**Background**

A maker of warehouse trucks, selling through dealers to factories and distribution halls, wants a driverless pallet stacker. It takes pallets between floor and rack where pedestrian stackers work today. Staff must still be able to walk it by a tiller. Expected volume is 300 a year.

**Goals**

- Carry 1,500 kg at a load centre of 600 mm, with 3,000 mm of lift; full laden lift within 40 s.
- Travel at 1.3 m/s or more empty and 1.0 m/s laden, and climb 4% ramps laden.
- Turn within a radius of 2,000 mm.
- Work four hours on a charge, with ten full lifts and 1 km of laden travel an hour.
- Last 15,000 hours of that duty.
- Let one technician change the battery without an overhead crane.

**Constraints**

- Pallets: 1,000 x 1,200 mm, three runners, open underneath, 710 mm between the outer blocks, entry 100 mm high.
- Size, tiller parked and forks down: at most 1,100 mm wide, 2,450 mm long and 2,400 mm high, for existing doors and lifts.
- Empty mass: at most 1,400 kg.
- Floors: dry indoor concrete, with dips of 10 mm in which it must keep its grip.
- Supply: 24 V, to suit the chargers on site.
- Safety: ISO 3691-4 for driverless trucks and ISO 22915-4 for stability. It must protect people in both directions of travel.
- Cost: a mid-priced truck. Cost matters, but not ahead of safety or uptime.
- Making: the firm cuts, bends, machines, welds, paints and assembles. It buys from the usual trade suppliers of castings, plastics, rubber, gears, springs, hydraulics, drives and electronics.

## Design

### What the load asks

The load weighs 14.7 kN. Until the truck is weighed I size the drive for the 1,400 kg limit, so 2,900 kg laden. Rolling at 2% takes 570 N and a 4% ramp adds 1,140 N, so the wheel must pull 1,710 N on the ramp.

### Standing under a raised pallet

| Choice | Options | Outcome |
|---|---|---|
| Support | Counterweight | With 1,300 mm left for the body, its mass acts at most about 650 behind a front axle that is 250 behind the heel. 1,500 x 850 / 650 = 1,960 kg: too heavy |
| | Legs outside the pallet | 1,000 + 2 x 70 = 1,140 mm even with slim legs: too wide |
| | **Legs under the forks** | The pallet is open below, so this fits |
| Mast | Single stage | Taller than 3,000 mm: fails the doors |
| | **Two stages** | 1,913 mm lowered |
| Rear support | Drive wheel alone | Half-base about 185 mm at the laden centre of gravity |
| | **Sprung drive wheel between two castors** | Over 300 mm |

The bogies stand at y 1,720 and the load centre at y 1,605, so the load stays 115 mm inside the wheelbase. The forks measure 680 mm over their outer edges, 15 clear of each outer block. Their top is 88 mm above the floor, 12 below the top of the entry.

### Grip on an uneven floor

Between unsprung castors, a fixed drive wheel would hang free in a dip. The drive plate therefore slides on two 35 mm posts, 12 mm down and 8 up. Two springs press it with 2 x 39 x 60 = 4.7 kN, and with 3.7 kN at full droop. The unit's own weight adds about 1.0 kN, so the ramp needs a friction of 1,710 / 4,700 = 0.36 at full droop, or 0.40 with the drag of the guides. Polyurethane on dry concrete gives about 0.5.

- **Traction:** 4.8 N m x 24 x 0.92 = 106 N m, or 920 N at the 115 mm wheel radius. The motor's peak of 12.5 N m gives 2,400 N.
- **Steering:** scrubbing on the spot takes about 0.6 x 5,700 N x 75/4 mm = 64 N m. The servo gives 0.53 x 60 x 5 x 0.8 = 127 N m through a 20-tooth pinion and a 100-tooth ring gear.
- **Bearing:** a crossed roller ring carries the steered unit. The motor stands upright on the steering axis, above the gear, which leaves room for ±90° of steering.

### Raising 1,500 kg with one ram

Two leaf chains run over sheaves on the inner mast and double the ram's 1,500 mm stroke. The ram therefore carries the load twice: 29.4 kN, and an estimated 37 kN with carriage, inner mast and friction. At 17 MPa the 55 mm bore gives 40.4 kN, and 43.9 at the relief valve's 18.5. Lifting at 45 mm/s takes 37 x 0.045 = 1.7 kW, within the 3 kW pump motor. Each chain carries about 8 kN and breaks at 49.

A column as slim as the 45 mm ram, 3,250 long, would buckle at about 39 kN. A steady holds the barrel at z 1,737, which leaves 1,586 free and raises that to 166 kN.

The carriage rollers stand 215 apart. Each takes 14.7 x 840 / 215 / 2 = 29 kN, against a static rating of 74. They run on 15 mm flanges of 450 HB wear steel, welded to bar webs that set the 100 mm track. The price is a weld toe beside the rollers' path.

At the heel each fork sees 7.36 kN x 600 mm. Channel, ribs and heel plates give 39 cm³, so 113 MPa in S355. The heel plates hook behind the apron, so the fork doesn't hang on one weld.

### Seeing people, forwards and backwards

Two corner scanners look out through a 16 mm slit at a height of 80 mm, just above the contact bumper. A third looks out over the legs. Two height switches tell the safety relay when pallet and carriage may fill that third field. Above the travel height it allows only 0.3 m/s. A lidar on a portal above the cabinet navigates, and a camera looks back at the height of cabinet and portal, which the scanners miss.

### Pieces and how they are made

At 300 a year, cut and welded steel needs jigs rather than dies. Formed covers need one simple tool each; injection tools of that size would not pay.

| Pieces | Material | Process |
|---|---|---|
| Shells, floor, bulkhead, portal, backrest | S235 | laser or saw, bend, weld |
| Legs (50 mm), carriage, forks, mast ties | S355 | flame, laser or saw, weld |
| Mast flanges | wear steel 450 HB | laser |
| Roller stubs | S355 | turn, press in, weld |
| Ring gear, pinion | 42CrMo4 | turn, hob |
| Sheaves and pins, chain anchors, drive posts, tiller spindle | 42CrMo4 | turn |
| Load axles, hinge pin, foot pins | C45 | turn |
| Thrust pads | acetal | turn |
| Hood, cowl, deck tray, head shell | ABS | thermoform, rout |
| Cabinet, battery lid | DC01 | laser, bend |
| Head lid, scanner pads, heat sink plate | aluminium 5052-H32 | laser |
| Tiller base | aluminium A356 | investment cast, drill |

Forming asks for draft: 1.5° on the hood, about 3° on the cowl's flanks. The seats for slewing ring, bushes and posts are cut after welding, because weld distortion would tilt the guides and spoil the gear mesh.

Bought parts include gearbox, motors, brake, slewing ring, wheels, cylinder, power pack, battery, controllers, scanners and tiller head.

### Leads that move

The steered motor's leads stand in a free arch between two cable ties, with slack for turning and float. The fork sensors' cables run over a groove in each chain sheave, so they keep pace with the carriage. The lift hose is laid in bends of 90 mm radius. Power goes up one portal post, data up the other.

### Building and servicing

1. Weld and machine the frames, paint, then fit bogies, bumpers and castors.
2. Lower in the drive unit and fix its posts from below; fit scanners, power pack and controllers.
3. Set in the outer mast, the cylinder, then the inner mast with its carriage; add top rollers and chains.
4. Fit tiller, cabinet and portal.
5. Slide in the battery, then close door, lid and hood.

The 90 kg battery leaves sideways on to a pallet truck, through a 224 x 344 opening, after the lid, the battery's plug, a door and two screws. The hood comes off after two screws, a pull against its magnets and three plugs.

### Check against the brief

- **Load and lift:** 1,500 kg and 3,000 mm, met by calculation. Lift time 1,500 / 45 = 33 s: met by calculation.
- **Speed:** 3,000 / 24 x 0.72 m = 90 m/min, so 1.5 m/s empty against 1.3. Laden 1.2 against 1.0, with 570 of 920 N: met by calculation.
- **Ramp:** 1,710 of 2,400 N: enough pull, but 1.9 times the continuous 920 N. How long the motor can hold that isn't shown: its overload time must cover the buyer's longest ramp.
- **Turning:** 1,787 mm from the bogies' middle to the rear bumper, against 2,000: met.
- **Charge:** an estimated 0.26 kWh an hour for lifts, 0.23 for travel and 0.25 for electronics and steering, so 3.0 of 4.8 kWh in four hours: met by calculation.
- **Life:** to be tested. The web's weld toe is the weak spot. At an estimated 135 MPa it lasts (100/135)³ x 2 million = 0.8 million passes, about 20,000 hours at 40 passes an hour. The makers of battery (15,000 / 4 = 3,750 charges), gearbox and slewing ring have yet to confirm theirs.
- **Battery change:** met: the 90 kg slide out level, 177 mm above the floor.
- **Pallet fit:** met, but 15 mm a side demands accurate docking. These forks won't enter an 800 mm pallet.
- **Size:** 1,000 x 2,185 x 2,168 mm, within 1,100 x 2,450 x 2,400: met.
- **Mass:** estimated at 1,100 to 1,300 kg. Within the limit of 1,400 either way, but the first truck must be weighed.
- **Floor dips:** 12 mm of droop against 10: met with new wheels. The margin is only 2 mm, so the drive wheel must be changed before its radius has worn by 2 mm more than the castors'.
- **24 V supply:** voltage met. The buyer must be asked whether the chargers suit a lithium iron phosphate battery and its socket.
- **ISO 3691-4, people in both directions:** not met forks first with the forks low, where only low speed and a marked zone protect people; the rest to be tested. The corner scanners' field is 1.1 m and the laden stop is estimated at 0.8 m. Down a 4% ramp, at 0.5 of grip, it takes 1.1 m, so the field must be lengthened before release. Forks first with the forks low, the third scanner is muted and the truck creeps at 0.3 m/s, so no safety device stops the fork tips short of a person. In automatic mode the safety relay must therefore confine this creep to the entry into a pallet: it must need the navigation controller's report of a pick-up place, and allow 10 s before the forks must be raised again. This logic isn't in the model yet. From 1.2 m short of the pallet, the entry takes (1,200 + 1,150) / 300 = 7.8 s. The manual must require each pick-up place to be marked as a hazard zone that people keep out of, over the 3 m that the fork tips can creep in 10 s. The miss stays open: the fork tips need a safety-rated detector, or the buyer's consent to such zones, which isn't in.
- **Walking by tiller:** met by design. By hand the truck drives only with the tiller tilted between 12° and 70°, and brakes outside that.
- **ISO 22915-4:** to be tested. With a 1,200 mm tall load raised, the truck begins to tip at a side slope of roughly 9%, with the drive springs pushing up and before the mast flexes. That flex has to be worked out first.
- **Cost:** not costed; the bought parts need quotes.

design.py (build123d, millimetres) builds the pieces and their assembly, and ends with product, the parts list, where each made piece names the folder of its shop programs. Part 1 of 5:

FILE: design.py
"""Autonomous pallet stacker, 1500 kg, 3000 mm of lift.

x runs across the truck, y from the rear skirt to the fork tips, z up from the floor.
"""

import functools
import math

from build123d import *


X, Y, Z = Vector(1, 0, 0), Vector(0, 1, 0), Vector(0, 0, 1)
SIDES = (-1, 1)
CUT = Mode.SUBTRACT
PITCH = {3: 0.5, 4: 0.7, 5: 0.8, 6: 1, 8: 1.25, 10: 1.5, 12: 1.75, 16: 2, 22: 1.5}
CLEAR = {3: 3.4, 4: 4.5, 5: 5.5, 6: 6.6, 8: 9, 10: 11, 12: 13.5, 16: 17.5, 22: 22.3}
SCREW_HEADS = {  # across, high, key
    "ISO4762": {3: (5.5, 3, 2.5), 4: (7, 4, 3), 5: (8.5, 5, 4), 6: (10, 6, 5), 8: (13, 8, 6), 10: (16, 10, 8), 12: (18, 12, 10)},
    "ISO7380": {4: (7.6, 2.2, 2.5), 5: (9.5, 2.75, 3), 6: (10.5, 3.3, 4), 8: (14, 4.4, 5), 10: (17.5, 5.5, 6)},
    "ISO4017": {10: (16, 6.4, 16), 12: (18, 7.5, 18)},
}
CIRCLIPS = {  # DIN 471: groove, thickness, lug height, back, plier hole, lug width, gap
    25: (23.9, 1.2, 4.4, 3, 2, 4, 4.2),
    35: (33, 1.5, 5.6, 3.9, 2.5, 5, 5),
    40: (37.5, 1.75, 6, 4.4, 2.5, 5, 5.6),
}
SEAT = {8: 7.97, 12: 11.97, 20: 19.97, 40: 39.96, 45: 44.96}  # reamed or bored undersize, for pressed pins
PORT_D, PORT_PITCH, PORT_SEAL = 16.66, 1.337, (17.28, 23.8, 2.03)  # ISO 228 G3/8, and its bonded seal
SLIP = 8.02  # oversize reamer, for what lifts off an 8 mm dowel
SUNK_HEAD = {10: 22.4, 12: 26.9}  # ISO 10642
KEYWAY = 12.8  # DIN 6885, from the axis of a 20 mm bore
TIGHT = 0.012  # k5, on pressed shafts and bearing journals


def tan(degrees):
    return math.tan(math.radians(degrees))


def corners(a, b):
    return [(s * a, t * b) for s in SIDES for t in SIDES]


def circle(diameter, count, start=0):
    turns = [math.radians(start + 360 * k / count) for k in range(count)]
    return [(diameter / 2 * math.cos(a), diameter / 2 * math.sin(a)) for a in turns]


def ears(wide):
    return [(s * (wide / 2 + 9), 0) for s in SIDES]


# Chassis. A third number at a corner of an outline is its radius.
BODY_X, SHELL_T, SHELL_R, CORNER = 450, 8, 18, 100
INSIDE_X = BODY_X - SHELL_T
SKIRT_LOW, SKIRT_TOP, SIDE_TOP, OPENING_X = 38, 260, 917, 190
BODY_Y, WALL_T, WALL_TOP = 682, 12, 848
WALL_Y = BODY_Y - WALL_T
SIDE_OUTLINE = [(-1, SKIRT_LOW), (BODY_Y, SKIRT_LOW), (BODY_Y, 592, 30), (709, 648, 40), (703, 755, 300), (680, 852, 25), (650, 874, 20),
                (622, 908, 30), (570, SIDE_TOP, 100), (312, SIDE_TOP, 15), (290, 688, 500), (281, 302, 60), (112, SKIRT_TOP), (-1, SKIRT_TOP)]
SIDE_SLOT = (565, 735)
FLOOR_Z, FLOOR_T = 165, 12
FLOOR_TOP = FLOOR_Z + FLOOR_T
BULKHEAD_Y, BULKHEAD_T = 412, 8
BULKHEAD_WAYS = [(215, 740, 60), (-215, 740, 60), (-385, 470, 30), (0, 800, 50)]  # x, z, diameter
HOSE_WAY, HOSE_WAY_D, PORT_Z = (-395, 560), 50, 96
HOSE_BEND = 90  # of its centre line; EN 857 2SC DN6 allows 75 inside
WEB_WAY = (-402, 120)  # x, z
DOOR_WAY, DOOR_SIZE, DOOR_Z, DOOR_T = (224, 344), (256, 412), 342, 5  # the battery slides out to the right
DOOR_BOLTS = [(y, s * 191) for y in (-100, 0, 100) for s in SIDES]
ACCESS_X, ACCESS_T, SILL_LOW = 232, 3, 26
ACCESS_SCREWS = [(128, FLOOR_Z + FLOOR_T / 2), (208, 98)]
BUMPER_T, BUMPER_H, BUMPER_TOP, BUMPER_END, BUMPER_WAY = 30, 38, 72, 664, 12
BUMPER_Z = BUMPER_TOP - BUMPER_H / 2
# The corner scanners look out over the bumper, through a slit that runs from the sill's posts round to the cross web
SLIT_H, SLIT_END, SILL_POST = 16, 400, (55, 75)
SCAN_Z = BUMPER_TOP + SLIT_H / 2
SKIRT_RIB, SKIRT_RIB_END = (25, 5), 125
BUMPER_RUNS = {  # ends along the skirt, and the screws' distance from the middle
    "Rear bumper": ([((CORNER - BODY_X, 0), (BODY_X - CORNER, 0))], 260),
    "Corner bumper": ([((-BODY_X, CORNER), (CORNER - BODY_X, 0)), ((BODY_X - CORNER, 0), (BODY_X, CORNER))], 20),
    "Side bumper": ([((s * BODY_X, CORNER), (s * BODY_X, BUMPER_END)) for s in SIDES], 235),
}
LID_T, LID_TOP, LEDGE, LEDGE_Y, LEDGE_PITCH = 2, 915, 20, 510, 110

# Legs, bogies and forks
# 680 over the forks, the wide standard: 15 a side in a 1000 x 1200 three-runner pallet (EPAL 3, 710 between its outer blocks).
FORK_X, FORK_W, FORK_LOW, FORK_TOP, FORK_T = 250, 180, 30, 88, 6
FORK_R = 20  # the least that S355 bends to
HEEL_Y, FORK_L, TIP_L, TIP_W, TIP_T, TIP_LOW = 1005, 1150, 265, 120, 4, 60
TIP_Y = HEEL_Y + FORK_L - TIP_L
LEG_W, LEG_LOW, LEG_T, LEG_END = 140, 23, 50, 1860
LEG_TOP = LEG_LOW + LEG_T
BOGIE_Y, BOGIE_Z, BOGIE_HALF, BOGIE_ROOM, BOGIE_SWING = 1720, 48, 55, 97, 6
LOAD_D, LOAD_W, AXLE_D, ROCKER_T, ROCKER_STOP = 80, 80, 20, 6, 28
STOP_SINK = 2  # the stop screws' heads lie this far under the leg's sides
# Channel, ribs and heel plates give 39 cm3 at the heel: 113 MPa at the rated load, and no set at three times that.
RIB_T, RIB_H, HEEL_T, HEEL_L, HEEL_HOOK = 10, 35, 15, 550, (25, 150)
HEEL_X = FORK_W / 2 - FORK_T - RIB_T
WAIST_W = 2 * (HEEL_X - HEEL_T - 4)  # of the leg, between the heel plates
CASTOR_X, CASTOR_Y, CASTOR_D, CASTOR_W, CASTOR_TRAIL = 345, 230, 115, 55, 32
CASTOR_HOLES = corners(40, 30)

# Drive and steering, about the steering axis
DRIVE_Y, WHEEL_D, WHEEL_W = 225, 230, 75
WHEEL_Z = WHEEL_D / 2
PLATE_Z, PLATE_T, PLATE_HOLE, FLOAT = 301, 15, 240, (-12, 8)
PLATE_TOP = PLATE_Z + PLATE_T
# The seats of the ring, the bushes and the posts are cut after welding: flat within 0.05, and square to each other within 0.02 in 100.
SKIM, RING_SEAT_D, POST_SEAT_W = 1, 298, 63
RING_Z, RING_H, POST_Z = PLATE_TOP - SKIM, 35, FLOOR_TOP - SKIM
GEAR_Z, GEAR_H = RING_Z + RING_H, 28
MODULE, GEAR_TEETH, PINION_TEETH, BACKLASH, PINION_H = 3, 100, 20, 0.15, 30
PINION_X = MODULE * (GEAR_TEETH + PINION_TEETH) / 2
SADDLE_H, SADDLE_T = 80, 6
SERVO_Z = PLATE_TOP + SADDLE_H
SADDLE_FEET = [(x, s * 100) for x in (-20, 35) for s in SIDES]
# Dowels and the motor's pilot hold the centre distance within 0.3; the backlash closes at 0.41.
RING_DOWELS, SADDLE_DOWELS, SERVO_PILOT = circle(270, 2, 90), [(7.5, s * 100) for s in SIDES], 50
PLATE_DOWELS = RING_DOWELS + [(PINION_X + x, y) for x, y in SADDLE_DOWELS]
LAYSHAFT_X, HELICAL_RATIO, BEVEL_RATIO = 85, 4, 6
MOTOR_Z, MOTOR_H, BRAKE_H = 382, 218, 48
BRAKE_Z = MOTOR_Z + MOTOR_H
BRAKE_D, SERVO_W, SERVO_R = 128, 62, 8
# The steered motor's leads stand in a free arch between a tie round the brake and one round the steering motor.
LOOP_TIE_W, LOOP_TIE_T, BRAKE_TIE_Z, SERVO_TIE_Z, PHASE_D = 7.6, 1.6, 638, 552, 10
LOOP_LEADS = {"u": (-15, PHASE_D), "v": (-5, PHASE_D), "w": (5, PHASE_D), "brake": (12.5, 5), "encoder": (17.5, 5)}  # x on the steering motor, diameter
PHASE_SPOTS = circle(BRAKE_D + PHASE_D, 36, 80)[:3]  # on the brake
POSTS, POST_D, POST_FOOT, POST_PILOT, POST_BOLTS = [(-200, 143), (200, -158)], 35, (62, 26), 25, circle(46, 4, 45)
GUIDE_D, GUIDE_WALL, BUSH_D, BUSH_L, BUSH_SINK, CAP_T, CAP_RECESS = 50, 6, 41, 30, 4, 13, 3
# Two springs of 39 N/mm press with 4.7 kN, and with 3.7 kN at the end of the droop.
SPRING_WIRE, SPRING_D, SPRING_COILS, SPRING_FITTED, SPRING_FREE = 10, 74, 10, 240, 300
CAP_Z, GUIDE_Z = PLATE_TOP + SPRING_FITTED, POST_Z + POST_FOOT[1] - FLOAT[0]
GUIDE_L = CAP_Z - FLOAT[1] - GUIDE_Z
OUTER_BOLTS, INNER_BOLTS, MOTOR_BOLTS = circle(270, 12, 15), circle(184, 12, 15), circle(144, 6)
BRAKE_BOLTS, ENCODER_BOLTS, WHEEL_BOLTS, SERVO_BOLTS = circle(112, 3, 90), circle(72, 2), circle(80, 5), circle(70, 4, 45)

# Mast. Each H section is welded from a web and two flanges of wear plate, which bear the rollers' 30 kN
# The web is bright bar (h11) and sets the track. Fillets have a leg of 5; each rail is welded on gauge blocks,
# straightened to 0.3 across the track, and masked there against the paint.
# At the rated load a roller bends either web with 135 MPa at the weld's toe: 0.8 million passes (FAT 100).
MAST_Y, MAST_DEPTH, FLANGE_T, MAST_TOP = 777, 130, 15, 1908
TRACK = MAST_DEPTH - 2 * FLANGE_T
MAST_BACK = MAST_Y - MAST_DEPTH / 2
OUTER_X, OUTER_W, OUTER_WEB = 362, 57, (334, 346)
INNER_Y, INNER_X, INNER_W, INNER_WEB_T, INNER_LOW, INNER_TOP = 782, 267, 70, 20, 80, 1893
WEB_BEVEL, KNOCK_OUT_D = 7, 8
STROKE = 1500
ROLLER_D, ROLLER_W, RACE_W, STUB_D, WEB_GAP = TRACK - 0.8, 22, 17, 40, 2.5  # the roller clears a fillet of 6
THRUST_D, THRUST_L, THRUST_SHIM, SIDE_PLAY = 30, 12, 1, 0.3  # shims set the side play
THRUST_SEAT = ROLLER_W + WEB_GAP - SIDE_PLAY - THRUST_L - THRUST_SHIM
SPIGOT_D, SPIGOT_GROOVE = 45, 8
LOW_ROLLER_Z, TOP_ROLLER_Z, CARRIAGE_ROLLERS = 132, 1856, (125, 340)
BLOCK_T, BLOCK_H, BLOCK_PITCH = 25, 90, 60
BLOCK_L, WELD_RELIEF = TRACK - 0.2, 6  # ground to suit its rail, and bevelled clear of the fillets
BLOCK_X = OUTER_WEB[0] - BLOCK_T
BLOCK_SCREW_X = BLOCK_X + 10
PAD_X = INNER_X + INNER_WEB_T / 2 + BLOCK_T
SHORT_STUB, LONG_STUB = 2.5, OUTER_WEB[0] - WEB_GAP - ROLLER_W - PAD_X
HOOK_SLOT = [(684, 1892, 20), (697, 1816, 14), (727, 1816, 14), (733, 1892, 20)]
CRANE_EYE, CRANE_EYE_D = (630, 1862), 40  # for a 2 t shackle, clear of the rail on both sides
TIE_T, TIE_LEVELS, UPPER_TIE_Z = 30, (240, 780), 1557
TIE_BOLT_HOLES = corners(335, 20)
FOOT_T, FOOT_TOP, FOOT_FRONT, FOOT_PIN, LUG_T = 20, 170, 902, (868, 122), 25
ANCHOR_TIE_Z, ANCHOR_SEAT_T = 1612, 30
ANCHOR_TIE_W, ANCHOR_TIE_H = 60, 50
ANCHOR_TIE_TOP = ANCHOR_TIE_Z + ANCHOR_TIE_H
ANCHOR_TOP, ANCHOR_PIN_Z, ANCHOR_L = 34, 26, 105
COTTER_Z = 8 - ANCHOR_L
ANCHOR_PROFILE = [(0, -ANCHOR_L), (6.5, -ANCHOR_L), (8, 1.5 - ANCHOR_L), (8, 0), (15.5, 0), (15.5, ANCHOR_TOP - 1), (14.5, ANCHOR_TOP), (0, ANCHOR_TOP)]
LEAVES, LEAF_T, COMB_SLOT, COMB_DEPTH = (-4.9, 0, 4.9), 2.4, 2.6, 17  # ISO 4347 LH1034 (BL534), laced 3 x 4
TOP_TIE_Y, TOP_TIE_BOLTS = 540, (-280, -160, 160, 280)
CHAIN_X, SHEAVE_Y, SHEAVE_Z, CHAIN_R, CABLE_X = 188, 700, 1815, 65, 169.5
HANGER_X, HANGER_T, SHEAVE_GAP, SHEAVE_BEARING = 130, 30, 11, (35, 72, 17)
SHEAVE_PIN_D, HEAD_PLATE_T = 40, 20
SHEAVE_X = HANGER_X + HANGER_T + SHEAVE_GAP
SHEAVE_SHIM = 2  # chosen from 0.5 to 2.5 to suit the hanger as rolled and painted
BARREL_D, BORE_D, RAM_D, BEAM_Z = 65, 55, 45, INNER_TOP - 70
BARREL_PORT, PORT_BOSS_D = (0, -39, PORT_Z - LEG_TOP), 32  # the flat face of its boss
BREATHER_D, BREATHER_X, BREATHER_BORE = 14, 42, 3  # vents the rod side
STEADY_H, STEADY_BOLTS, STRAP_BOLTS = 75, [(-30, 620), (30, 620)], [(-41.5, 45.5), (41.5, 45.5)]
CHEEK_T, CHEEK_TOP = 20, INNER_TOP - STROKE - 5  # clear of the head plate at full lift
CHEEK_X = INNER_X - INNER_WEB_T / 2 - WEB_GAP - ROLLER_W - SHORT_STUB
CHEEK_WINDOW, CHEEK_JIG_HOLES = (84, 110, 30, (878, 262)), [(y, z) for y in (840, 935) for z in (120, 355)]
APRON_T, APRON_TOP, CARRIAGE_SEAT_Z = 40, 200, 140
APRON_X, APRON_Y, APRON_LOW, APRON_BEVEL = 350, HEEL_Y - APRON_T, 20, (14, 36)
BACKREST_T, BACKREST_H, BACKREST_R = 10, 315, 85
FORK_LEAD = (FORK_X - HEEL_X - 4, 71)  # x, z: on the rib, where the leg can't pinch it
REEL_AT, HOME_SENSOR, PALLET_SENSOR_Z = (-100, 892), (100, 140), 130
INNER_TIE_LOW, SAFE_LIFTS = 85, {"low": (-110, 214), "raised": (-190, 410)}  # x of each height switch, and the lift at which the tie leaves it
HEIGHT_SWITCHES, HEIGHT_SWITCH_L = [(x, INNER_TIE_LOW + lift / 2) for x, lift in SAFE_LIFTS.values()], 44

# Hood and cowl
# The hood is formed in a hollow tool, from which it shrinks away; the cowl over a raised one, drawn square to its slanting rim.
SKIN, DRAFT, TRIM_PLAY, TAPE_T, BAND_T = 3.5, 1.5, 0.2, 0.1, 3
HOOD_Y, HOOD_END, HOOD_X, FORM_END = 4, 360, INSIDE_X - 1.5, 440
HOOD_BACK = [(HOOD_Y, 200), (HOOD_Y, 368, 200), (32, 722, 45), (138, 778, 45), (228, 1000), (FORM_END, 1000), (FORM_END, 185)]
HOOD_CORNER = [(346, 170), (346, 368, 200), (318, 706, 45), (256, 768, 45), (158, 1010), (-1100, 1010), (-1100, 170)]  # x less y, and z
DECK_X, DECK_Z, DECK_FALL, DECK_DRAFT = 142, 948, 5, 2
HOOD_GRIP, GRIP_Y = [(-222, 660, 6), (222, 660, 6), (232, 742, 6), (-232, 742, 6)], 46
HOOD_PANEL = [(-181, -175, 20), (181, -175, 20), (218, 88, 6), (-218, 88, 6)]  # about the light bar
GRIP_DRAFT, GRIP_R, PANEL_DRAFT = 12, 8, 60
LIGHT_BAR_Z, HOOD_SCREW = 555, (25, -16)  # the screws are on the deck, from its inner front corner
MAGNET_X, MAGNET_Z, MAGNET_D, MAGNET_T = 290, 285, 15, 2  # 17 N each, so that one hand at the grip frees the hood
PLUG_WAY = 11  # passes an M8 plug
TRIM = [(112, 264), (187, 264), (232, 346, 10), (308, 346), (308, 358), (165, 358, 15)]
TRAY_AT, TRAY_SIZE, TRAY_DEPTH, TRAY_T = (-140, -68), (190, 84), 20, 2
DISCONNECT_AT, DECK_KEY_AT = (118, -54), (222, -58)
COWL_X, COWL_LOW, COWL_TOP, COWL_END = 138, 747, 960, BULKHEAD_Y - 1
COWL_TAPER, COWL_LEAN, COWL_FALL, COWL_SWEEP = 2, 2.5, 1, 3.5  # taper and lean give the sides 3.2 degrees of draft
COWL_DRAW, COWL_RIM_Y, COWL_GAP = 30, 106, 2.5  # the rim rises inside the hood
COWL_RIM = Plane(Pos(0, COWL_RIM_Y, COWL_LOW) * Rot(COWL_DRAW, 0, 0))
DISH_X, DISH_DEPTH, DISH_SLOPE = 76, 7, 25
COWL_SCREW, SOCKET_AT, SOCKET_D, LAMP_DROP = (182, 912), (80, 855), 40, 42

# Tiller
SWIVEL_Y, BASE_Z, BASE_W, BASE_FLOOR, BASE_GAP = 232, 961, 94, 18, 64
HINGE_Y, HINGE_Z, HINGE_D = 234, 1030, 16
TILLER_DROP = 80  # the lowered head clears the deck and its switches at any swivel
DRIVE_ZONE, CAM_R, CAM_T = (12, 70), 40.5, 6  # the truck brakes outside this pitch
CAM_X, SWITCH_LEAD, SWITCH_Y, SWITCH_SIZE, SWITCH_BOLTS = -24, 18, 260, (12, 36, 10), [(0, 0), (0, 12)]
BASE_OUTLINE = [(-90, 0), (52, 0), (50, 115, 46), (-24, 115, 42), (-62, 57, 60), (-90, 38, 10)]
ARM_Y, ARM_W, ARM_D, ARM_WALL, ARM_TAIL, ARM_TOP = 228, 60, 50, 3, 18, 1240
ARM_SLOT_W, ARM_SLOT_TOP, HEAD_SCREW_Z = 20, 1170, 1222
STRUT_FOOT, STRUT_TOP = (214, 1016), (228, 1185)
UPRIGHT_STOP = (ARM_Y + ARM_D / 2 + 6, 1058)
HEAD_LEAN, LOOP_D = 22, 32
BRACKET_Y, BRACKET_TOP, BRACKET_T = 192, 927, 6
BRACKET_END, BRACKET_BOLTS = BULKHEAD_Y - BULKHEAD_T, [(x, z + 845) for x, z in corners(100, 70)]
HOUSING_H, HOUSING_SEAT, SPINDLE_BORE = 80, 60, 13
SWIVEL_PIN_Z, SWIVEL_STOPS = 16, [(-37, 15), (37, 15)]
# Two nested wave washers, each 3.9 high when free, press on the spindle's greased collar, so that the tiller stays where it is left.
WAVE_D, WAVE_BORE, WAVE_T, WAVE_H, COLLAR_GAP = 46.6, 39.2, 0.6, 1.6, 2
HOUSING_TOP = BRACKET_TOP - BRACKET_T
HOUSING_BOLTS, SENSOR_BOLTS = circle(62, 4, 45), circle(60, 2)

# Portal, sensor head and cabinet
PORTAL_X, PORTAL_Y, PORTAL_LOW, PORTAL_TOP = 480, 455, 560, 2030
TUBE_W, TUBE_D, TUBE_WALL, TUBE_R = 40, 80, 3, 6
POST_L = PORTAL_TOP - TUBE_W / 2 - PORTAL_LOW
POST_WINDOW = (965, 36, 50)  # z, wide, high
PORTAL_FOOT_Z, PORTAL_BOLTS, WAY_D, DROP_X = 637, corners(58, 43), 40, 80
HEAD_Y, HEAD_SIZE, HEAD_SOLE, HEAD_KNEE, HEAD_H, HEAD_LID_T = 440, (338, 180), (300, 158), 38, 83, 4
HEAD_SKIN, HEAD_DRAFT, HEAD_PAD_T = 3, 3, 8
ANTENNA_X, ANTENNA, ANTENNA_BOLTS = -68, (50, 40), [(0, -15), (0, 15)]
HEAD_Z = PORTAL_TOP + HEAD_PAD_T
PILLARS = [(x, y + PORTAL_Y - HEAD_Y) for x, y in corners(115, 22)]
LIDAR_BOLTS, CAMERA_Y = circle(52, 3, 90), 380
CAMERA_PEG_X = 10.5  # two pegs clock the camera
CAMERA_SIZE, CAMERA_DROP = (62, 56, 60), 72
CABINET_X, CABINET_BACK, CABINET_FRONT, CABINET_LOW, CABINET_TOP, CABINET_T, CABINET_R = 418, 40, 366, 1544, 1918, 2, 20
PANEL_Y = CABINET_FRONT - CABINET_T
SCREEN_AT, BEZEL, GLASS, SCREEN_CUT, SCREEN_BOLTS = (58, 1725), (562, 278), (504, 228), (528, 246), corners(273, 100)
BUTTON_X, BUTTON_LEVELS = -290, [1829 - 70 * k for k in range(4)]
VENT_Y, VENT_Z, VENT_BOLTS, SIDE_STOP_Z = 207, 1851, corners(35.75, 35.75), 1679  # 80 mm fan pattern
COVER_SCREW_Y, COVER_SCREW_RISE, EDGE_BAR_T = (110, 352), 17, 8
COVER_SCREW_LEVELS = (CABINET_LOW + COVER_SCREW_RISE, CABINET_TOP - COVER_SCREW_RISE)
STACK_AT, STACK_D, STACK_BASE, STACK_TIER = (-370, 124), 66, 53, 49
ROOF_BOLTS, ROOF_PLATE_T = [(x, y + 318) for x, y in corners(280, 27)], 15
STAY_X, STAY_Z = 120, ANCHOR_TIE_Z + 15
CABINET_WAY, CABINET_WAY_D = (DROP_X, 1850), 50

# Electrics and hydraulics
BATTERY, BATTERY_Y, BATTERY_BOLTS = (650, 200, 300), 545, [(345, s * 70) for s in SIDES]
BATTERY_FOOT, BATTERY_FOOT_T, BATTERY_BAR = 35, 4, 20
PACK_X, PACK_Y, PACK_Z, PACK_BOLTS = -335, 325, 470, [(-10, 0), (50, 0)]
PACK_PORT = (BULKHEAD_WAYS[2][0] - PACK_X, BULKHEAD_Y - PACK_Y, 0)
TANK = (170, 220, 215)  # 8 litres outside; the cylinder takes 3.6
PUMP_STUDS = [(15, 20), (-15, -25)]
ISOLATOR_AT, ISOLATOR_D, ISOLATOR_BOLTS = (600, 660), 62, corners(32, 32)
SCANNER, SCANNER_PLANE, SCANNER_AT, FORK_SCANNER_AT = (80, 85), 75, (383, 105), (95, 885)
SCANNER_PAD_T = FLOOR_Z - SCAN_Z - SCANNER_PLANE
SINK_X, SINK_Z, SINK_SIZE, SINK_T, SINK_BOLTS = 345, 545, (180, 630), 8, corners(70, 300)
SINK_Y, EAR_T = BULKHEAD_Y - SINK_T, 3
STUD, STUD_H, SOCKET_H, SOCKET_DEPTH, PLUG_L = 0, 14, 6, 9, {8: 20, 23: 30}
POWER_SOCKETS = ("motor", "out")  # the other M23 sockets have 19 contacts
UNITS = {  # wide, high, deep; terminals on the face, each a stud or a socket of that thread
    "Traction controller": ((140, 170, 70), {"plus": (-45, 60, STUD), "minus": (0, 60, STUD), "control": (45, 55, 23), "link": (55, 10, 8), "u": (-54, -72, STUD),
                                             "v": (-32, -72, STUD), "w": (-10, -72, STUD), "brake": (22, -72, 8), "encoder": (46, -72, 8)}),
    "Steering controller": ((140, 90, 50), {"plus": (-15, 0, STUD), "minus": (20, 0, STUD), "motor": (-48, -15, 23), "link": (55, 25, 8)}),
    "Converter": ((130, 80, 45), {"plus": (-45, 20, STUD), "minus": (35, -20, STUD), "out": (-10, -10, 23), "remote": (45, 20, 8)}),
    "Hood socket": ((90, 50, 25), {"light": (-30, 11, 8), "stop": (0, 11, 8), "key": (30, 11, 8), "out": (-15, -12, 8), "remote": (15, -12, 8)}),
    "Main fuse": ((110, 70, 35), {"in": (35, -15, STUD), "traction": (0, 15, STUD), "pump": (-35, -15, STUD), "logic": (-35, 15, STUD), "charge": (0, -15, STUD)}),
    "Contactor": ((44, 70, 65), {"in": (0, -23, STUD), "out": (0, 23, STUD), "coil": (0, 0, 8)}),
    "Pump controller": ((130, 110, 55), {"plus": (45, 30, STUD), "minus": (10, 30, STUD), "m1": (-15, -25, STUD), "m2": (-48, -25, STUD), "control": (-48, 30, 8), "valve": (40, -30, 8)}),
    "Junction box": ((110, 230, 32), {"sensor trunk": (-28, 50, 23), "stop trunk": (28, 50, 23), "drives": (35, 92, 23), **{name: (36 * (k // 6 - 1), 23 * (k % 6) - 100, 8) for k, name in enumerate((
        "low", "raised", "height", "home", "edges", "scanner 1", "scanner 2", "scanner 3", "tiller", "swivel", "pitch", "data", "charger", "battery", "hood", "coil 1", "coil 2", "pump"))}}),
    "Navigation controller": ((220, 132, 50), {name: (45 * (k % 5 - 2), 90 * (k // 5) - 45, 8) for k, name in enumerate((
        "service", "can", "relay", "screen", "supply", "mode", "fork 1", "fork 2", "ethernet", "rs485"))}),
}
ON_SINK = {"Traction controller": -190, "Steering controller": -40, "Converter": 90, "Hood socket": 230}  # height on the heat sink plate
IN_WELL = {"Main fuse": [(270, 660)], "Contactor": [(110, 620), (-20, 620)], "Pump controller": [(-170, 620)], "Junction box": [(-350, 790)]}  # x, z on the bulkhead
SINK_EARS = [(u, v) for name, v in ON_SINK.items() for u, _ in ears(UNITS[name][0][0])]
WELL_EARS = [(x + u, z) for name, spots in IN_WELL.items() for x, z in spots for u, _ in ears(UNITS[name][0][0])]
NAVIGATOR, NAVIGATOR_AT = UNITS["Navigation controller"][0], (-250, 1760)
BOARD, BOARD_AT, BOARD_HOLES, STANDOFF_H = (120, 80, 1.6), (0, 1740), corners(55, 35), 10
RAIL_AT, RAIL_L, RAIL_BOLTS = (270, 1740), 250, [(-115, 0), (115, 0)]
RAIL_UNITS = {"Safety relay": (-68, (67.5, 99, 110)), "Network switch": (-5, (45, 110, 90)), "Terminal row": (62, (80, 60, 45))}


# ---------------------------------------------------------------- features

def outline(points, inset=0):
    """A face through (u, v) or (u, v, radius) corners, drawn in by inset."""
    area = sum(a[0] * b[1] - a[1] * b[0] for a, b in zip(points, points[1:] + points[:1]))
    with BuildSketch() as sketch:
        Polygon(*[p[:2] for p in (points if area > 0 else points[::-1])], align=None)
        for u, v, radius in (p for p in points if len(p) > 2):
            fillet(sketch.vertices().sort_by_distance((u, v, 0))[0], radius)
        if inset:
            offset(amount=-inset, kind=Kind.INTERSECTION)
    return sketch.sketch


def symmetric(half):
    return half + [(-p[0], *p[1:]) for p in half[::-1]]


def oblong(wide, high, radius=0, centre=(0, 0)):
    with BuildSketch() as sketch:
        with Locations(centre):
            RectangleRounded(wide, high, radius) if radius else Rectangle(wide, high)
    return sketch.sketch


def strip(points, thickness):
    """The section of a bent sheet whose metal lies to the left of the line through the points."""
    ways = [(Vector(b[:2]) - Vector(a[:2])).normalized() for a, b in zip(points, points[1:])]
    other = []
    for p, before, after in zip(points, ways[:1] + ways, ways + ways[-1:]):
        q = Vector(p[:2]) + Z.cross(before + after) * (thickness / (1 + before.dot(after)))
        other.append((q.X, q.Y, *[r - math.copysign(thickness, before.cross(after).Z) for r in p[2:]]))
    return outline(points + other[::-1])


def girth(rounds, extra=0):
    """The face inside a string drawn tight about (u, v, radius) rounds, which follow anticlockwise."""
    def rim(k, turn):
        u, v, radius = rounds[k]
        return Vector(u, v) + Vector(math.cos(turn), math.sin(turn)) * (radius + extra)

    leaves = [math.atan2(b[1] - a[1], b[0] - a[0]) - math.acos((a[2] - b[2]) / math.dist(a[:2], b[:2])) for a, b in zip(rounds, rounds[1:] + rounds[:1])]
    edges = []
    for k, end in enumerate(leaves):
        start = leaves[k - 1]
        edges += [Edge.make_line(rim(k - 1, start), rim(k, start)), Edge.make_three_point_arc(rim(k, start), rim(k, start + (end - start) % math.tau / 2), rim(k, end))]
    return Face(Wire(edges))


def block(x, y, z, mode=Mode.ADD):
    """A box between two values on each axis; one value is a size about zero."""
    spans = [sorted(v) if isinstance(v, tuple) else (-v / 2, v / 2) for v in (x, y, z)]
    add(Solid.make_box(*[b - a for a, b in spans], Plane(tuple(a for a, _ in spans))), mode=mode)


def rod(diameter, start, way, length, mode=Mode.ADD):
    add(Solid.make_cylinder(diameter / 2, length, Plane(start, z_dir=way)), mode=mode)


def holes(diameter, starts, way, depth):
    add([Solid.make_cylinder(diameter / 2, depth, Plane(Vector(p), z_dir=way)) for p in starts], mode=CUT)


def drilled(diameter, start, way, depth):
    """A blind hole that ends in the drill's point."""
    r = diameter / 2
    revolve(Plane(Vector(start), z_dir=way).location * (Plane.XZ * outline([(0, 0), (r, 0), (r, depth), (0, depth + r * tan(31))])), Axis(start, way), mode=CUT)


def turned(profile, mode=Mode.ADD):
    """Revolves (radius, z) corners about z."""
    revolve(Plane.XZ * outline(profile), Axis.Z, mode=mode)


def hexagon(across_flats, z, height, mode=Mode.ADD):
    extrude(Pos(0, 0, z) * outline(circle(across_flats / math.cos(math.pi / 6), 6)), height, mode=mode)


def box_section(wide, deep, wall):
    return oblong(wide, deep, TUBE_R) - oblong(wide - 2 * wall, deep - 2 * wall, TUBE_R - wall)


def gear_face(teeth):
    """Involute teeth of 20 degrees, the first one on +x."""
    pitch = MODULE * teeth / 2
    base, root, tip = pitch * math.cos(math.radians(20)), pitch - 1.25 * MODULE, pitch + MODULE
    start = max(base, root)

    def flank(radius, tooth, side):
        angle = math.acos(base / max(radius, base))
        half = (math.pi * MODULE / 2 - BACKLASH) / (2 * pitch) + tan(20) - math.radians(20) - math.tan(angle) + angle
        turn = 2 * math.pi * tooth / teeth + side * half
        return Vector(radius * math.cos(turn), radius * math.sin(turn))

    edges = []
    for k in range(teeth):
        for side in SIDES:
            edges.append(Edge.make_three_point_arc(*[flank(r, k, side) for r in (start, (start + tip) / 2, tip)]))
            if root < start:
                edges.append(Edge.make_line(flank(root, k, side), flank(start, k, side)))
        edges += [Edge.make_line(flank(tip, k, -1), flank(tip, k, 1)), Edge.make_line(flank(root, k, 1), flank(root, k + 1, -1))]
    return Face(Wire(edges))


def at(point, way=Z, across=None):
    """The place with its z along way, and its x along across."""
    way = Vector(way)
    return Plane(Vector(point), x_dir=across or (Y if abs(way.X) > 0.999 else X if abs(way.X) < 0.001 else Z.cross(way)), z_dir=way).location


def pair(x, y, z, way=1):
    """Two places, left and right, that face outward (way 1) or inward (-1)."""
    return [at((s * x, y, z), X * s * way) for s in SIDES]


def along(places, *heights):
    return [p * Pos(0, 0, h) for p in places for h in heights]


def spread(places, points, height=0):
    return [p * Pos(u, v, height) for p in places for u, v in points]


def flipped(places):
    return [p * Rot(180, 0, 0) for p in places]


# ---------------------------------------------------------------- chassis

def bumper_places(name):
    """The middle of each length's back, with z pointing away from the skirt."""
    places = []
    for a, b in BUMPER_RUNS[name][0]:
        run, middle = (Vector(b) - Vector(a)).normalized(), (Vector(a) + Vector(b)) / 2
        out = run.cross(Z)
        places.append(at(middle + Z * BUMPER_Z, out if out.dot(middle - Y * DRIVE_Y) > 0 else -out, run))
    return places


BUMPER_SCREWS = flipped([p for name, (_, half) in BUMPER_RUNS.items() for p in spread(bumper_places(name), [(-half, 0), (half, 0)], -SHELL_T)])


@functools.cache
def side_shell():
    with BuildPart() as shell:
        extrude(strip([(OPENING_X, 0), (BODY_X - CORNER, 0, SHELL_R), (BODY_X, CORNER, SHELL_R), (BODY_X, 720)], SHELL_T), SIDE_TOP + 1)
        extrude(Plane.YZ * outline(SIDE_OUTLINE), BODY_X + 1, mode=Mode.INTERSECT)
        extrude(Plane.YZ * oblong(50, 10, 4, SIDE_SLOT), BODY_X + 1, mode=CUT)
        extrude(Plane.YZ * oblong(2 * SLIT_END, SLIT_H, 7, (0, SCAN_Z)), BODY_X + 1, mode=CUT)
        holes(8, [(BODY_X, PORTAL_Y + u, PORTAL_FOOT_Z + v) for u, v in PORTAL_BOLTS], -X, SHELL_T)
        holes(WAY_D + 10, [(BODY_X, PORTAL_Y, PORTAL_FOOT_Z)], -X, SHELL_T)
        holes(6, [(x, 0, z) for x, z in ACCESS_SCREWS[1:]], Y, SHELL_T)
        for place in BUMPER_SCREWS:
            holes(CLEAR[6], [place.position], -Plane(place).z_dir, SHELL_T)
        for place in bumper_places("Corner bumper") + bumper_places("Side bumper"):
            holes(BUMPER_WAY, [place.position], -Plane(place).z_dir, SHELL_T)
    return shell.part


def make_right_shell():
    y, z = ISOLATOR_AT
    with BuildPart() as shell:
        add(side_shell())
        extrude(Plane.YZ * oblong(*DOOR_WAY, 10, (BATTERY_Y, FLOOR_TOP - 1 + DOOR_WAY[1] / 2)), BODY_X + 1, mode=CUT)
        holes(8, [(BODY_X, BATTERY_Y + u, DOOR_Z + v) for u, v in DOOR_BOLTS], -X, SHELL_T)
        holes(ISOLATOR_D + 1, [(BODY_X, y, z)], -X, SHELL_T)
        holes(5, [(BODY_X, y + u, z + v) for u, v in ISOLATOR_BOLTS], -X, SHELL_T)
    return shell.part


def make_left_shell():
    with BuildPart() as shell:
        mirror(side_shell(), Plane.YZ)
    return shell.part


def make_battery_door():
    """Bolted along both ends, it carries the side's shear across the opening."""
    with BuildPart() as door:
        extrude(oblong(*DOOR_SIZE, 12), DOOR_T)
        holes(CLEAR[8], DOOR_BOLTS, Z, DOOR_T)
    return door.part


def make_battery_bar():
    """Spans the well; the battery's far foot slides under it."""
    with BuildPart() as bar:
        block(BATTERY_BAR, (BULKHEAD_Y + BULKHEAD_T, WALL_Y), (0, BATTERY_BAR))
    return bar.part


CORNER_SCANNERS = [at((s * SCANNER_AT[0], SCANNER_AT[1], FLOOR_Z - SCANNER_PAD_T), -Z, (1, s, 0)) for s in SIDES]


def make_floor():
    inset = SHELL_T * tan(22.5)
    with BuildPart() as floor:
        extrude(outline(symmetric([(OPENING_X - 1, 0), (OPENING_X - 1, SHELL_T), (BODY_X - CORNER - inset, SHELL_T, 14),
                                   (INSIDE_X, CORNER + inset, 14), (INSIDE_X, WALL_Y)])), FLOOR_T)
        holes(350, [(0, DRIVE_Y)], Z, FLOOR_T)
        holes(POST_PILOT, [(x, DRIVE_Y + y) for x, y in POSTS], Z, FLOOR_T)
        holes(CLEAR[8], [(x + u, DRIVE_Y + y + v) for x, y in POSTS for u, v in POST_BOLTS], Z, FLOOR_T)
        with BuildSketch(Plane((0, DRIVE_Y, FLOOR_T))):
            for x, y in POSTS:
                SlotCenterPoint((x / 2, y / 2), (x, y), POST_SEAT_W)
        extrude(amount=-SKIM, mode=CUT)
        holes(5, [(p.position.X, p.position.Y) for p in spread(CORNER_SCANNERS, ears(SCANNER[0]))], Z, FLOOR_T)
        holes(CLEAR[8], [(s * CASTOR_X + x, CASTOR_Y + y) for s in SIDES for x, y in CASTOR_HOLES], Z, FLOOR_T)
        holes(HOSE_WAY_D, [HOSE_WAY], Z, FLOOR_T)
        holes(8, [(x, BATTERY_Y + y) for x, y in BATTERY_BOLTS], Z, FLOOR_T)
        holes(6, [(s * ACCESS_SCREWS[0][0], 0, FLOOR_T / 2) for s in SIDES], Y, 16)
    return floor.part


def deck_underside(x):
    return DECK_Z - (x - DECK_X) * tan(DECK_FALL) + (BULKHEAD_Y - HOOD_END) * tan(DECK_DRAFT) - SKIN / deck(1).z_dir.Z


def make_bulkhead():
    with BuildPart() as wall:
        extrude(outline(symmetric([(INSIDE_X, FLOOR_TOP), (INSIDE_X, deck_underside(INSIDE_X)), (COWL_X, deck_underside(COWL_X)), (COWL_X, COWL_TOP, 12)])), BULKHEAD_T)
        for x, z, diameter in BULKHEAD_WAYS:
            holes(diameter, [(x, z)], Z, BULKHEAD_T)
        holes(CLEAR[10], [(PACK_X + u, PACK_Z + v) for u, v in PACK_BOLTS], Z, BULKHEAD_T)
        holes(8, [(SINK_X + u, SINK_Z + v) for u, v in SINK_BOLTS], Z, BULKHEAD_T)
        holes(8, BRACKET_BOLTS, Z, BULKHEAD_T)
        holes(5, WELL_EARS, Z, BULKHEAD_T)
    return wall.part


def make_front_wall():
    with BuildPart() as wall:
        block(2 * INSIDE_X, (LEG_TOP, WALL_TOP), (0, WALL_T))
        holes(CLEAR[12], [(x, z + v) for z in TIE_LEVELS for x, v in TIE_BOLT_HOLES], Z, WALL_T)
        extrude(oblong(120, 80, 10, (0, LEG_TOP)), WALL_T, mode=CUT)
        holes(12, [HOME_SENSOR, *HEIGHT_SWITCHES], Z, WALL_T)
    return wall.part


def make_cross_web():
    with BuildPart() as web:
        block(2 * INSIDE_X, (LEG_TOP, FLOOR_Z), (0, FLOOR_T))
        holes(30, [WEB_WAY], Z, FLOOR_T)
    return web.part


def make_sill():
    """Its lip shows under the bumper, as wide as the access panel. It hangs from the floor by two posts, whose shadows end inside the bumper."""
    near, far = SILL_POST
    with BuildPart() as sill:
        extrude(outline(symmetric([(ACCESS_X, SILL_LOW, 3), (ACCESS_X, SKIRT_LOW), (OPENING_X, SKIRT_LOW), (OPENING_X, BUMPER_TOP),
                                   (far, BUMPER_TOP, 3), (far, FLOOR_Z), (near, FLOOR_Z), (near, BUMPER_TOP, 3)])), -SHELL_T)
        holes(BUMPER_WAY, [(0, BUMPER_Z)], -Z, SHELL_T)
    return sill.part


def make_skirt_rib():
    """Backs the bumper below the slit, across the rear and round both corners."""
    wide, thickness = SKIRT_RIB
    inset = SHELL_T * tan(22.5)
    half = [(-INSIDE_X, SKIRT_RIB_END), (-INSIDE_X, CORNER + inset, wide + 5), (CORNER + inset - BODY_X, SHELL_T, wide + 5)]
    with BuildPart() as rib:
        extrude(strip(symmetric(half), wide), thickness)
    return rib.part


def make_leg():
    """Drawn about its middle plane, so that it turns over for the other side."""
    half, waist, root = LEG_W / 2, WAIST_W / 2, OUTER_WEB[1] + FOOT_T - FORK_X
    start, end, mouth = APRON_Y - HEEL_HOOK[0] - 12, HEEL_Y + HEEL_L + 10, SUNK_HEAD[10] / 2 + STOP_SINK
    toe = symmetric([(waist, start, 20), (waist, end, 20), (half, end + 25, 20), (half, LEG_END, 25)])
    with BuildPart() as leg:
        extrude(outline([(-half, BULKHEAD_Y - 12), (root, BULKHEAD_Y - 12), (root, start - 14, 6), *toe, (-half, start - 20, 20)]), LEG_T / 2, both=True)
        extrude(oblong(BOGIE_ROOM, 2 * BOGIE_HALF + LOAD_D + 26, 8, (0, BOGIE_Y)), LEG_T, both=True, mode=CUT)
        extrude(oblong(62, 140, 30, (0, 1470)), LEG_T, both=True, mode=CUT)
        holes(AXLE_D, [(half, BOGIE_Y, 0)], -X, LEG_W)
        holes(10, [(half, BOGIE_Y + ROCKER_STOP, 0)], -X, LEG_W)
        with Locations(*pair(half, BOGIE_Y + ROCKER_STOP, 0)):
            CounterSinkHole(5, mouth, (LEG_W - BOGIE_ROOM) / 2, 90)
        holes(8, [(-(half + BOGIE_ROOM / 2) / 2, BOGIE_Y, -LEG_T / 2)], Z, LEG_T)
    return leg.part


def make_cross_member():
    """About the cylinder's seat."""
    with BuildPart() as member:
        block(2 * FORK_X - LEG_W, (-82, 148), (-LEG_T, 0))
        drilled(40, (0, 0, 0), -Z, 10)
        turned([(0, -LEG_T), (SUNK_HEAD[12] / 2, -LEG_T), (CLEAR[12] / 2, (SUNK_HEAD[12] - CLEAR[12]) / 2 - LEG_T), (CLEAR[12] / 2, 0), (0, 0)], CUT)
        holes(5, [(REEL_AT[0] + u, REEL_AT[1] - INNER_Y) for u, _ in ears(60)], -Z, 12)
        holes(5, [(FORK_SCANNER_AT[0] + u, FORK_SCANNER_AT[1] - INNER_Y) for u, _ in ears(SCANNER[0])], -Z, 12)
    return member.part


def make_mast_lug():
    with BuildPart() as lug:
        extrude(outline([(-24, LEG_TOP - FOOT_PIN[1]), (34, LEG_TOP - FOOT_PIN[1]), (34, 34, 20), (-24, 34, 10)]), LUG_T / 2, both=True)
        holes(26, [(0, 0, -LUG_T / 2)], Z, LUG_T)
    return lug.part


def make_deck_band():
    with BuildPart() as band:
        block(BODY_X - DECK_X, (1, BULKHEAD_Y + BULKHEAD_T - HOOD_END), (-SKIN, BAND_T - SKIN))
    return band.part


def make_lid_ledge():
    with BuildPart() as ledge:
        block(LEDGE, LEDGE_PITCH + 40, (-10, 0))
        holes(6, [(0, s * LEDGE_PITCH / 2) for s in SIDES], -Z, 10)
    return ledge.part


LID_SCREWS = [(x, LEDGE_Y + y) for x, y in corners(INSIDE_X - LEDGE / 2, LEDGE_PITCH / 2)]


def make_battery_lid():
    with BuildPart() as lid:
        extrude(Plane.YZ * strip([(WALL_Y + 4, WALL_TOP + 4), (604, LID_TOP, 5), (BULKHEAD_Y + BULKHEAD_T + 1, LID_TOP)], LID_T), INSIDE_X - 1, both=True)
        holes(CLEAR[6], [(x, y, LID_TOP) for x, y in LID_SCREWS], -Z, LID_T)
    return lid.part


def make_access_panel():
    with BuildPart() as panel:
        extrude(outline(symmetric([(ACCESS_X, BUMPER_TOP + SLIT_H, 3), (ACCESS_X, SKIRT_TOP - 3, 3)])), ACCESS_T)
        holes(CLEAR[6], symmetric(ACCESS_SCREWS), Z, ACCESS_T)
    return panel.part


def make_bracket_plate():
    """Carries the tiller bracket; it comes off so that the drive unit lifts out."""
    with BuildPart() as plate:
        extrude(outline(symmetric([(128, 722, 8), (128, BRACKET_TOP + 10, 8)])), BULKHEAD_T)
        holes(CLEAR[8], BRACKET_BOLTS, Z, BULKHEAD_T)
        holes(BULKHEAD_WAYS[-1][2], [BULKHEAD_WAYS[-1][:2]], Z, BULKHEAD_T)
    return plate.part


def make_hood_bracket():
    with BuildPart() as bracket:
        block(30, (-14, 62), (-8, 0))
        holes(6, [(0, 0)], -Z, 8)
    return bracket.part


def make_hood_stop():
    """The hood's lower edge rests against it, held by a magnet."""
    with BuildPart() as stop:
        block(40, (0, 10), (0, MAGNET_Z + 15 - FLOOR_TOP))
    return stop.part


def make_magnet():
    with BuildPart() as magnet:
        rod(MAGNET_D, (0, 0, 0), Z, MAGNET_T)
    return magnet.part


def make_tiller_bracket():
    """About the swivel axis, top face at z = 0."""
    with BuildPart() as bracket:
        section = strip([(60, -85), (60, 0, 14), (-60, 0, 14), (-60, -85)], BRACKET_T)
        extrude(Plane.XZ.offset(SWIVEL_Y - BRACKET_END) * section, BRACKET_END - BRACKET_Y)
        holes(40, [(0, 0)], -Z, BRACKET_T)
        holes(CLEAR[6], HOUSING_BOLTS, -Z, BRACKET_T)
    return bracket.part


def cowl_side(side, y, z):
    """The outer face of the cowl's flank, with its x pointing up."""
    out = Vector(side, -tan(COWL_TAPER), tan(COWL_LEAN))
    return Plane((side * (COWL_X - (y - COWL_END) * out.Y - (z - COWL_TOP) * out.Z), y, z), x_dir=out.cross(Y * side), z_dir=out)


COWL_SCREWS = [cowl_side(s, *COWL_SCREW) for s in SIDES]


def make_cowl_bar():
    with BuildPart() as bar:
        block(2 * COWL_X, 20, 20)
        for side in COWL_SCREWS:
            end = Plane(Pos(0, -COWL_SCREW[0], -COWL_SCREW[1]) * side.offset(-SKIN).location)
            split(bisect_by=end, keep=Keep.BOTTOM)
            holes(5, [end.origin], -end.z_dir, 14)
    return bar.part


def make_bumper(name):
    """A length of rubber safety edge on its rail, mitred where it meets the next."""
    runs, screw_half = BUMPER_RUNS[name]
    half, mitre = math.dist(*runs[0]) / 2, BUMPER_T * tan(22.5)
    with BuildPart() as edge:
        extrude(Plane.YZ * outline(symmetric([(BUMPER_H / 2, 0), (BUMPER_H / 2, BUMPER_T, 4)])), half + mitre, both=True)
        plan = [(-half, 0), (half, 0), (half + mitre * (name != "Side bumper"), BUMPER_T), (-half - mitre, BUMPER_T)]
        extrude(Plane.XZ * outline(plan), BUMPER_H, both=True, mode=Mode.INTERSECT)
        holes(6, [(s * screw_half, 0) for s in SIDES], Z, 12)
    return edge.part


# ---------------------------------------------------------------- bogies and castors

def make_rocker():
    drop = LOAD_D / 2 - BOGIE_Z
    with BuildPart() as rocker:
        extrude(outline(symmetric([(BOGIE_HALF + 20, drop - 18, 17), (BOGIE_HALF + 20, 22, 22)])), ROCKER_T / 2, both=True)
        holes(AXLE_D, [(0, 0, -ROCKER_T / 2)], Z, ROCKER_T)
        holes(SEAT[AXLE_D], [(s * BOGIE_HALF, drop, -ROCKER_T / 2) for s in SIDES], Z, ROCKER_T)
        holes(round(10 + 4 * ROCKER_STOP * math.sin(math.radians(BOGIE_SWING / 2)) + 0.05, 1), [(ROCKER_STOP, 0, -ROCKER_T / 2)], Z, ROCKER_T)
    return rocker.part


def make_pin(diameter, length, edge=1):
    r, half = diameter / 2, length / 2
    with BuildPart() as pin:
        turned([(0, -half), (r - edge, -half), (r, edge - half), (r, half - edge), (r - edge, half), (0, half)])
    return pin.part


def make_dowel(diameter, length):
    with BuildPart() as dowel:
        rod(diameter, (0, 0, 0), Z, length)
        chamfer(dowel.edges().filter_by(GeomType.CIRCLE), 0.4)
    return dowel.part


def make_load_axle():
    return make_pin(AXLE_D + TIGHT, LOAD_W + 2 + 2 * ROCKER_T)

def make_bogie_pin():
    return make_pin(AXLE_D - 0.05, LEG_W - 2)


def make_ring(bore, outside, height):
    with BuildPart() as ring:
        rod(outside, (0, 0, 0), Z, height)
        holes(bore, [(0, 0)], Z, height)
    return ring.part


def make_load_roller():
    half, r, seat = LOAD_W / 2, LOAD_D / 2, (47 - TIGHT) / 2
    with BuildPart() as roller:
        turned([(seat, -half), (r, -half, 3), (r, half, 3), (seat, half), (seat, half - 14), (19, half - 14), (19, 14 - half), (seat, 14 - half)])
    return roller.part


def make_castor_plate():
    with BuildPart() as plate:
        extrude(oblong(105, 85, 10), -8)
        rod(56, (0, 0, -8), -Z, 12)
        rod(24, (0, 0, -20), -Z, 10.1)
        rod(40, (0, 0, -30.1), -Z, 6)
        holes(CLEAR[8], CASTOR_HOLES, -Z, 8)
    return plate.part


def make_castor_fork():
    axle = CASTOR_D / 2 - FLOOR_Z
    with BuildPart() as fork:
        extrude(Plane.YZ * outline([(-38, -20), (44, -20), (CASTOR_TRAIL + 20, axle - 18, 16), (CASTOR_TRAIL - 16, axle - 18, 16)]), CASTOR_W / 2 + 9, both=True)
        block(CASTOR_W + 4.4, 200, (-30, -FLOOR_Z), CUT)
        holes(24.1, [(0, 0)], -Z, 31)
        rod(20, (-CASTOR_W / 2 - 12, CASTOR_TRAIL, axle), X, CASTOR_W + 24)
    return fork.part


def make_castor_wheel():
    half, r = CASTOR_W / 2, CASTOR_D / 2
    with BuildPart() as wheel:
        turned([(10.05, -half - 2), (22, -half - 2), (22, -half), (r, -half, 6), (r, half, 6), (22, half), (22, half + 2), (10.05, half + 2)])
    return wheel.part


# ---------------------------------------------------------------- drive and steering

def make_drive_post():
    """Its pilot has play, so that the guide tube lines it up before the screws are tightened. Full braking bends it with 95 MPa."""
    foot, shoulder, pilot = POST_FOOT[0] / 2, POST_FOOT[1], POST_PILOT / 2 - 0.3
    r, top = POST_D / 2 - 0.04, CAP_Z + CAP_RECESS - POST_Z
    with BuildPart() as post:
        turned([(0, -8), (pilot - 2, -8), (pilot, -6), (pilot, 0), (foot - 0.5, 0), (foot, 0.5), (foot, shoulder - 1), (foot - 1, shoulder),
                (r, shoulder, 2), (r, top - 2), (r - 0.7, top), (0, top)])
        holes(8, POST_BOLTS, Z, 21)
        holes(12, [(0, 0, top)], -Z, 70)
    return post.part


def make_guide_tube():
    """Welded into the drive plate from below, then bored, with 1.5 of stock a side. Its bushes stand 296 apart and drag with a quarter of the wheel's pull."""
    bore, seat, r, deep = GUIDE_D / 2 - GUIDE_WALL, BUSH_D / 2, GUIDE_D / 2, BUSH_SINK + BUSH_L
    end = [(bore, deep), (seat, deep), (seat, 0.5), (seat + 0.5, 0), (r, 0)]
    with BuildPart() as tube:
        turned(end + [(radius, GUIDE_L - z) for radius, z in end[::-1]])
    return tube.part


def make_post_bush():
    return make_ring(POST_D, BUSH_D + 0.05, BUSH_L)


def make_spring_cap():
    """Its screw, threaded to the head, draws the spring down; it stops the guide tube."""
    r, recess, hole = SPRING_D / 2 - 0.5, POST_D / 2 + 0.1, CLEAR[12] / 2
    with BuildPart() as cap:
        turned([(recess, 0), (r, 0), (r, CAP_T - 1), (r - 1, CAP_T), (hole, CAP_T), (hole, CAP_RECESS), (recess, CAP_RECESS)])
    return cap.part


def make_drive_spring():
    return make_ring(SPRING_D - 2 * SPRING_WIRE, SPRING_D, SPRING_FITTED)


def make_drive_plate():
    with BuildPart() as plate:
        extrude(outline([(-242, 182, 30), (150, 182, 30), (242, 135, 20), (242, -200, 30), (-100, -200, 40), (-242, -20, 40)]), PLATE_T)
        holes(PLATE_HOLE, [(0, 0)], Z, PLATE_T)
        holes(RING_SEAT_D, [(0, 0, PLATE_T)], -Z, SKIM)
        holes(10, OUTER_BOLTS, Z, PLATE_T)
        holes(GUIDE_D + 0.2, POSTS, Z, PLATE_T)
        holes(SEAT[8], PLATE_DOWELS, Z, PLATE_T)
        holes(8, [(PINION_X + x, y) for x, y in SADDLE_FEET], Z, PLATE_T)
    return plate.part


def raceway(gap):
    return [(113.75 + gap, 0), (113.75 + gap, 8), (123.25 + gap, RING_H / 2), (113.75 + gap, RING_H - 8), (113.75 + gap, RING_H)]


def make_slewing_outer_ring():
    with BuildPart() as ring:
        turned(raceway(0.03) + [(147.5, RING_H), (147.5, 0)])
        holes(CLEAR[10], OUTER_BOLTS, Z, RING_H)
        holes(17.5, [(x, y, RING_H) for x, y in OUTER_BOLTS], -Z, 11)
        holes(SLIP, RING_DOWELS, Z, 14)
    return ring.part


def make_slewing_inner_ring():
    with BuildPart() as ring:
        turned(raceway(-0.03) + [(80, RING_H), (80, 0)])
        holes(CLEAR[10], INNER_BOLTS, Z, RING_H)
    return ring.part


def ring_gear_profile():
    tip = MODULE * (GEAR_TEETH + 2) / 2
    return [(81, 0), (105, 0), (105, 3), (tip, 3), (tip, GEAR_H), (80, GEAR_H), (80, 1)]


def make_ring_gear():
    with BuildPart() as gear:
        extrude(Pos(0, 0, 3) * gear_face(GEAR_TEETH), GEAR_H - 3, dir=Z)
        rod(210, (0, 0, 0), Z, 3)
        turned([(0, 0), (81, 0), (80, 1), (80, GEAR_H), (0, GEAR_H)], CUT)
        holes(CLEAR[10], INNER_BOLTS, Z, GEAR_H)
    return gear.part


def pinion_profile():
    tip = MODULE * (PINION_TEETH + 2) / 2
    return [(10, 0), (tip, 0), (tip, PINION_H), (10.5, PINION_H), (10, PINION_H - 0.5)]


def make_pinion():
    with BuildPart() as pinion:
        extrude(gear_face(PINION_TEETH), PINION_H, dir=Z)
        turned([(0, 0), (10, 0), (10, PINION_H - 0.5), (10.5, PINION_H), (0, PINION_H)], CUT)
        block((0, KEYWAY), 6, (0, PINION_H), CUT)
    return pinion.part


def make_steering_saddle():
    with BuildPart() as saddle:
        section = strip([(118, SADDLE_T), (70, SADDLE_T, 8), (70, SADDLE_H, 14), (-70, SADDLE_H, 14), (-70, SADDLE_T, 8), (-118, SADDLE_T)], SADDLE_T)
        extrude(Plane.YZ.offset(-37) * section, 90)
        holes(SERVO_PILOT, [(0, 0, SADDLE_H)], -Z, SADDLE_T)
        holes(SLIP, SADDLE_DOWELS, Z, SADDLE_T)
        holes(CLEAR[8], SADDLE_FEET, Z, SADDLE_T)
        holes(CLEAR[6], [(x, y, SADDLE_H) for x, y in SERVO_BOLTS], -Z, SADDLE_T)
    return saddle.part


def make_steering_motor():
    pilot = SERVO_PILOT / 2 - 0.02
    with BuildPart() as motor:
        turned([(10.05, -4), (pilot, -4), (pilot, 0), (41, 0), (41, 88), (30, 92), (0, 92), (0, 40.1), (25.1, 40.1), (25.1, 19.9), (10.05, 19.9)])
        extrude(Pos(0, 0, 92) * oblong(SERVO_W, SERVO_W, SERVO_R), 105)
        rod(56, (0, 0, 197), Z, 25)
        block(24, (31, 45), (165, 190))
        holes(6, SERVO_BOLTS, Z, 14)
    return motor.part


def make_steering_shaft():
    end = GEAR_Z + 1 - SERVO_Z
    with BuildPart() as shaft:
        turned([(0, end), (9.99, end), (9.99, end + PINION_H), (14, end + PINION_H), (14, -5), (10, -5), (10, 20), (25, 20), (25, 40), (0, 40)])
        extrude(Plane.YZ.offset(6.5) * oblong(6, 20, 2.9, (0, end + PINION_H / 2)), 6, mode=CUT)
        holes(6, [(0, 0, end)], Z, 18)
    return shaft.part


def make_key():
    with BuildPart() as key:
        extrude(Plane.YZ * oblong(6, 20, 2.9), 6)
    return key.part


def wheel_shaft(play, mode):
    rod(40 + play, (44, 0, WHEEL_Z), X, 84 + play, mode)
    rod(150 + 20 * play, (98 - play, 0, WHEEL_Z), X, 14 + 2 * play, mode)


def layshaft(play, mode):
    rod(25 + play, (LAYSHAFT_X, 0, 165 - play), Z, 123 + 2 * play, mode)
    rod(135 + 20 * play, (LAYSHAFT_X, 0, 258 - play), Z, 22 + 2 * play, mode)


def make_gearbox_case():
    """About the steering axis, z from the floor."""
    with BuildPart() as case:
        turned([(0, 245), (103, 245, 6), (103, RING_Z), (79.97, RING_Z), (79.97, MOTOR_Z - 1), (79, MOTOR_Z), (0, MOTOR_Z)])
        rod(152, (LAYSHAFT_X, 0, 245), Z, 48)
        rod(176, (48, 0, WHEEL_Z), X, 87)
        extrude(Pos(0, 0, WHEEL_Z) * oblong(80, 100, 20, (90, 0)), 135)
        wheel_shaft(0.1, CUT)
        layshaft(0.1, CUT)
        holes(40, [(0, 0, MOTOR_Z)], -Z, 128)
        holes(10, [(x, y, RING_Z) for x, y in INNER_BOLTS], -Z, 21)
        holes(6, [(x, y, MOTOR_Z) for x, y in MOTOR_BOLTS], -Z, 16)
    return case.part


def make_gearbox_layshaft():
    with BuildPart() as shaft:
        layshaft(0, Mode.ADD)
    return shaft.part


def make_gearbox_hub():
    with BuildPart() as hub:
        wheel_shaft(0, Mode.ADD)
        rod(110, (20, 0, WHEEL_Z), X, 24)
        rod(49.9, (8, 0, WHEEL_Z), X, 12)
        holes(10, [(20, u, WHEEL_Z + v) for u, v in WHEEL_BOLTS], X, 24)
    return hub.part


def make_drive_wheel():
    half = WHEEL_W / 2
    with BuildPart() as wheel:
        turned([(25, 5), (78, 5), (82, -half), (WHEEL_Z, -half, 8), (WHEEL_Z, half, 8), (82, half), (80, 20), (25, 20)])
        holes(CLEAR[10], WHEEL_BOLTS, Z, half)
    return wheel.part


def make_traction_stator():
    with BuildPart() as stator:
        turned([(17.5, -4), (19.95, -4), (19.95, 0), (79, 0), (79, 25), (66, 25), (66, MOTOR_H), (10.05, MOTOR_H),
                (10.05, 180.1), (41, 180.1), (41, 37.9), (10.05, 37.9), (10.05, 0), (17.5, 0)])
        block(56, (60, 84), (120, 170))  # terminal block
        holes(CLEAR[6], MOTOR_BOLTS, Z, 25)
        holes(6, [(x, y, MOTOR_H) for x, y in BRAKE_BOLTS], -Z, 16)
    return stator.part
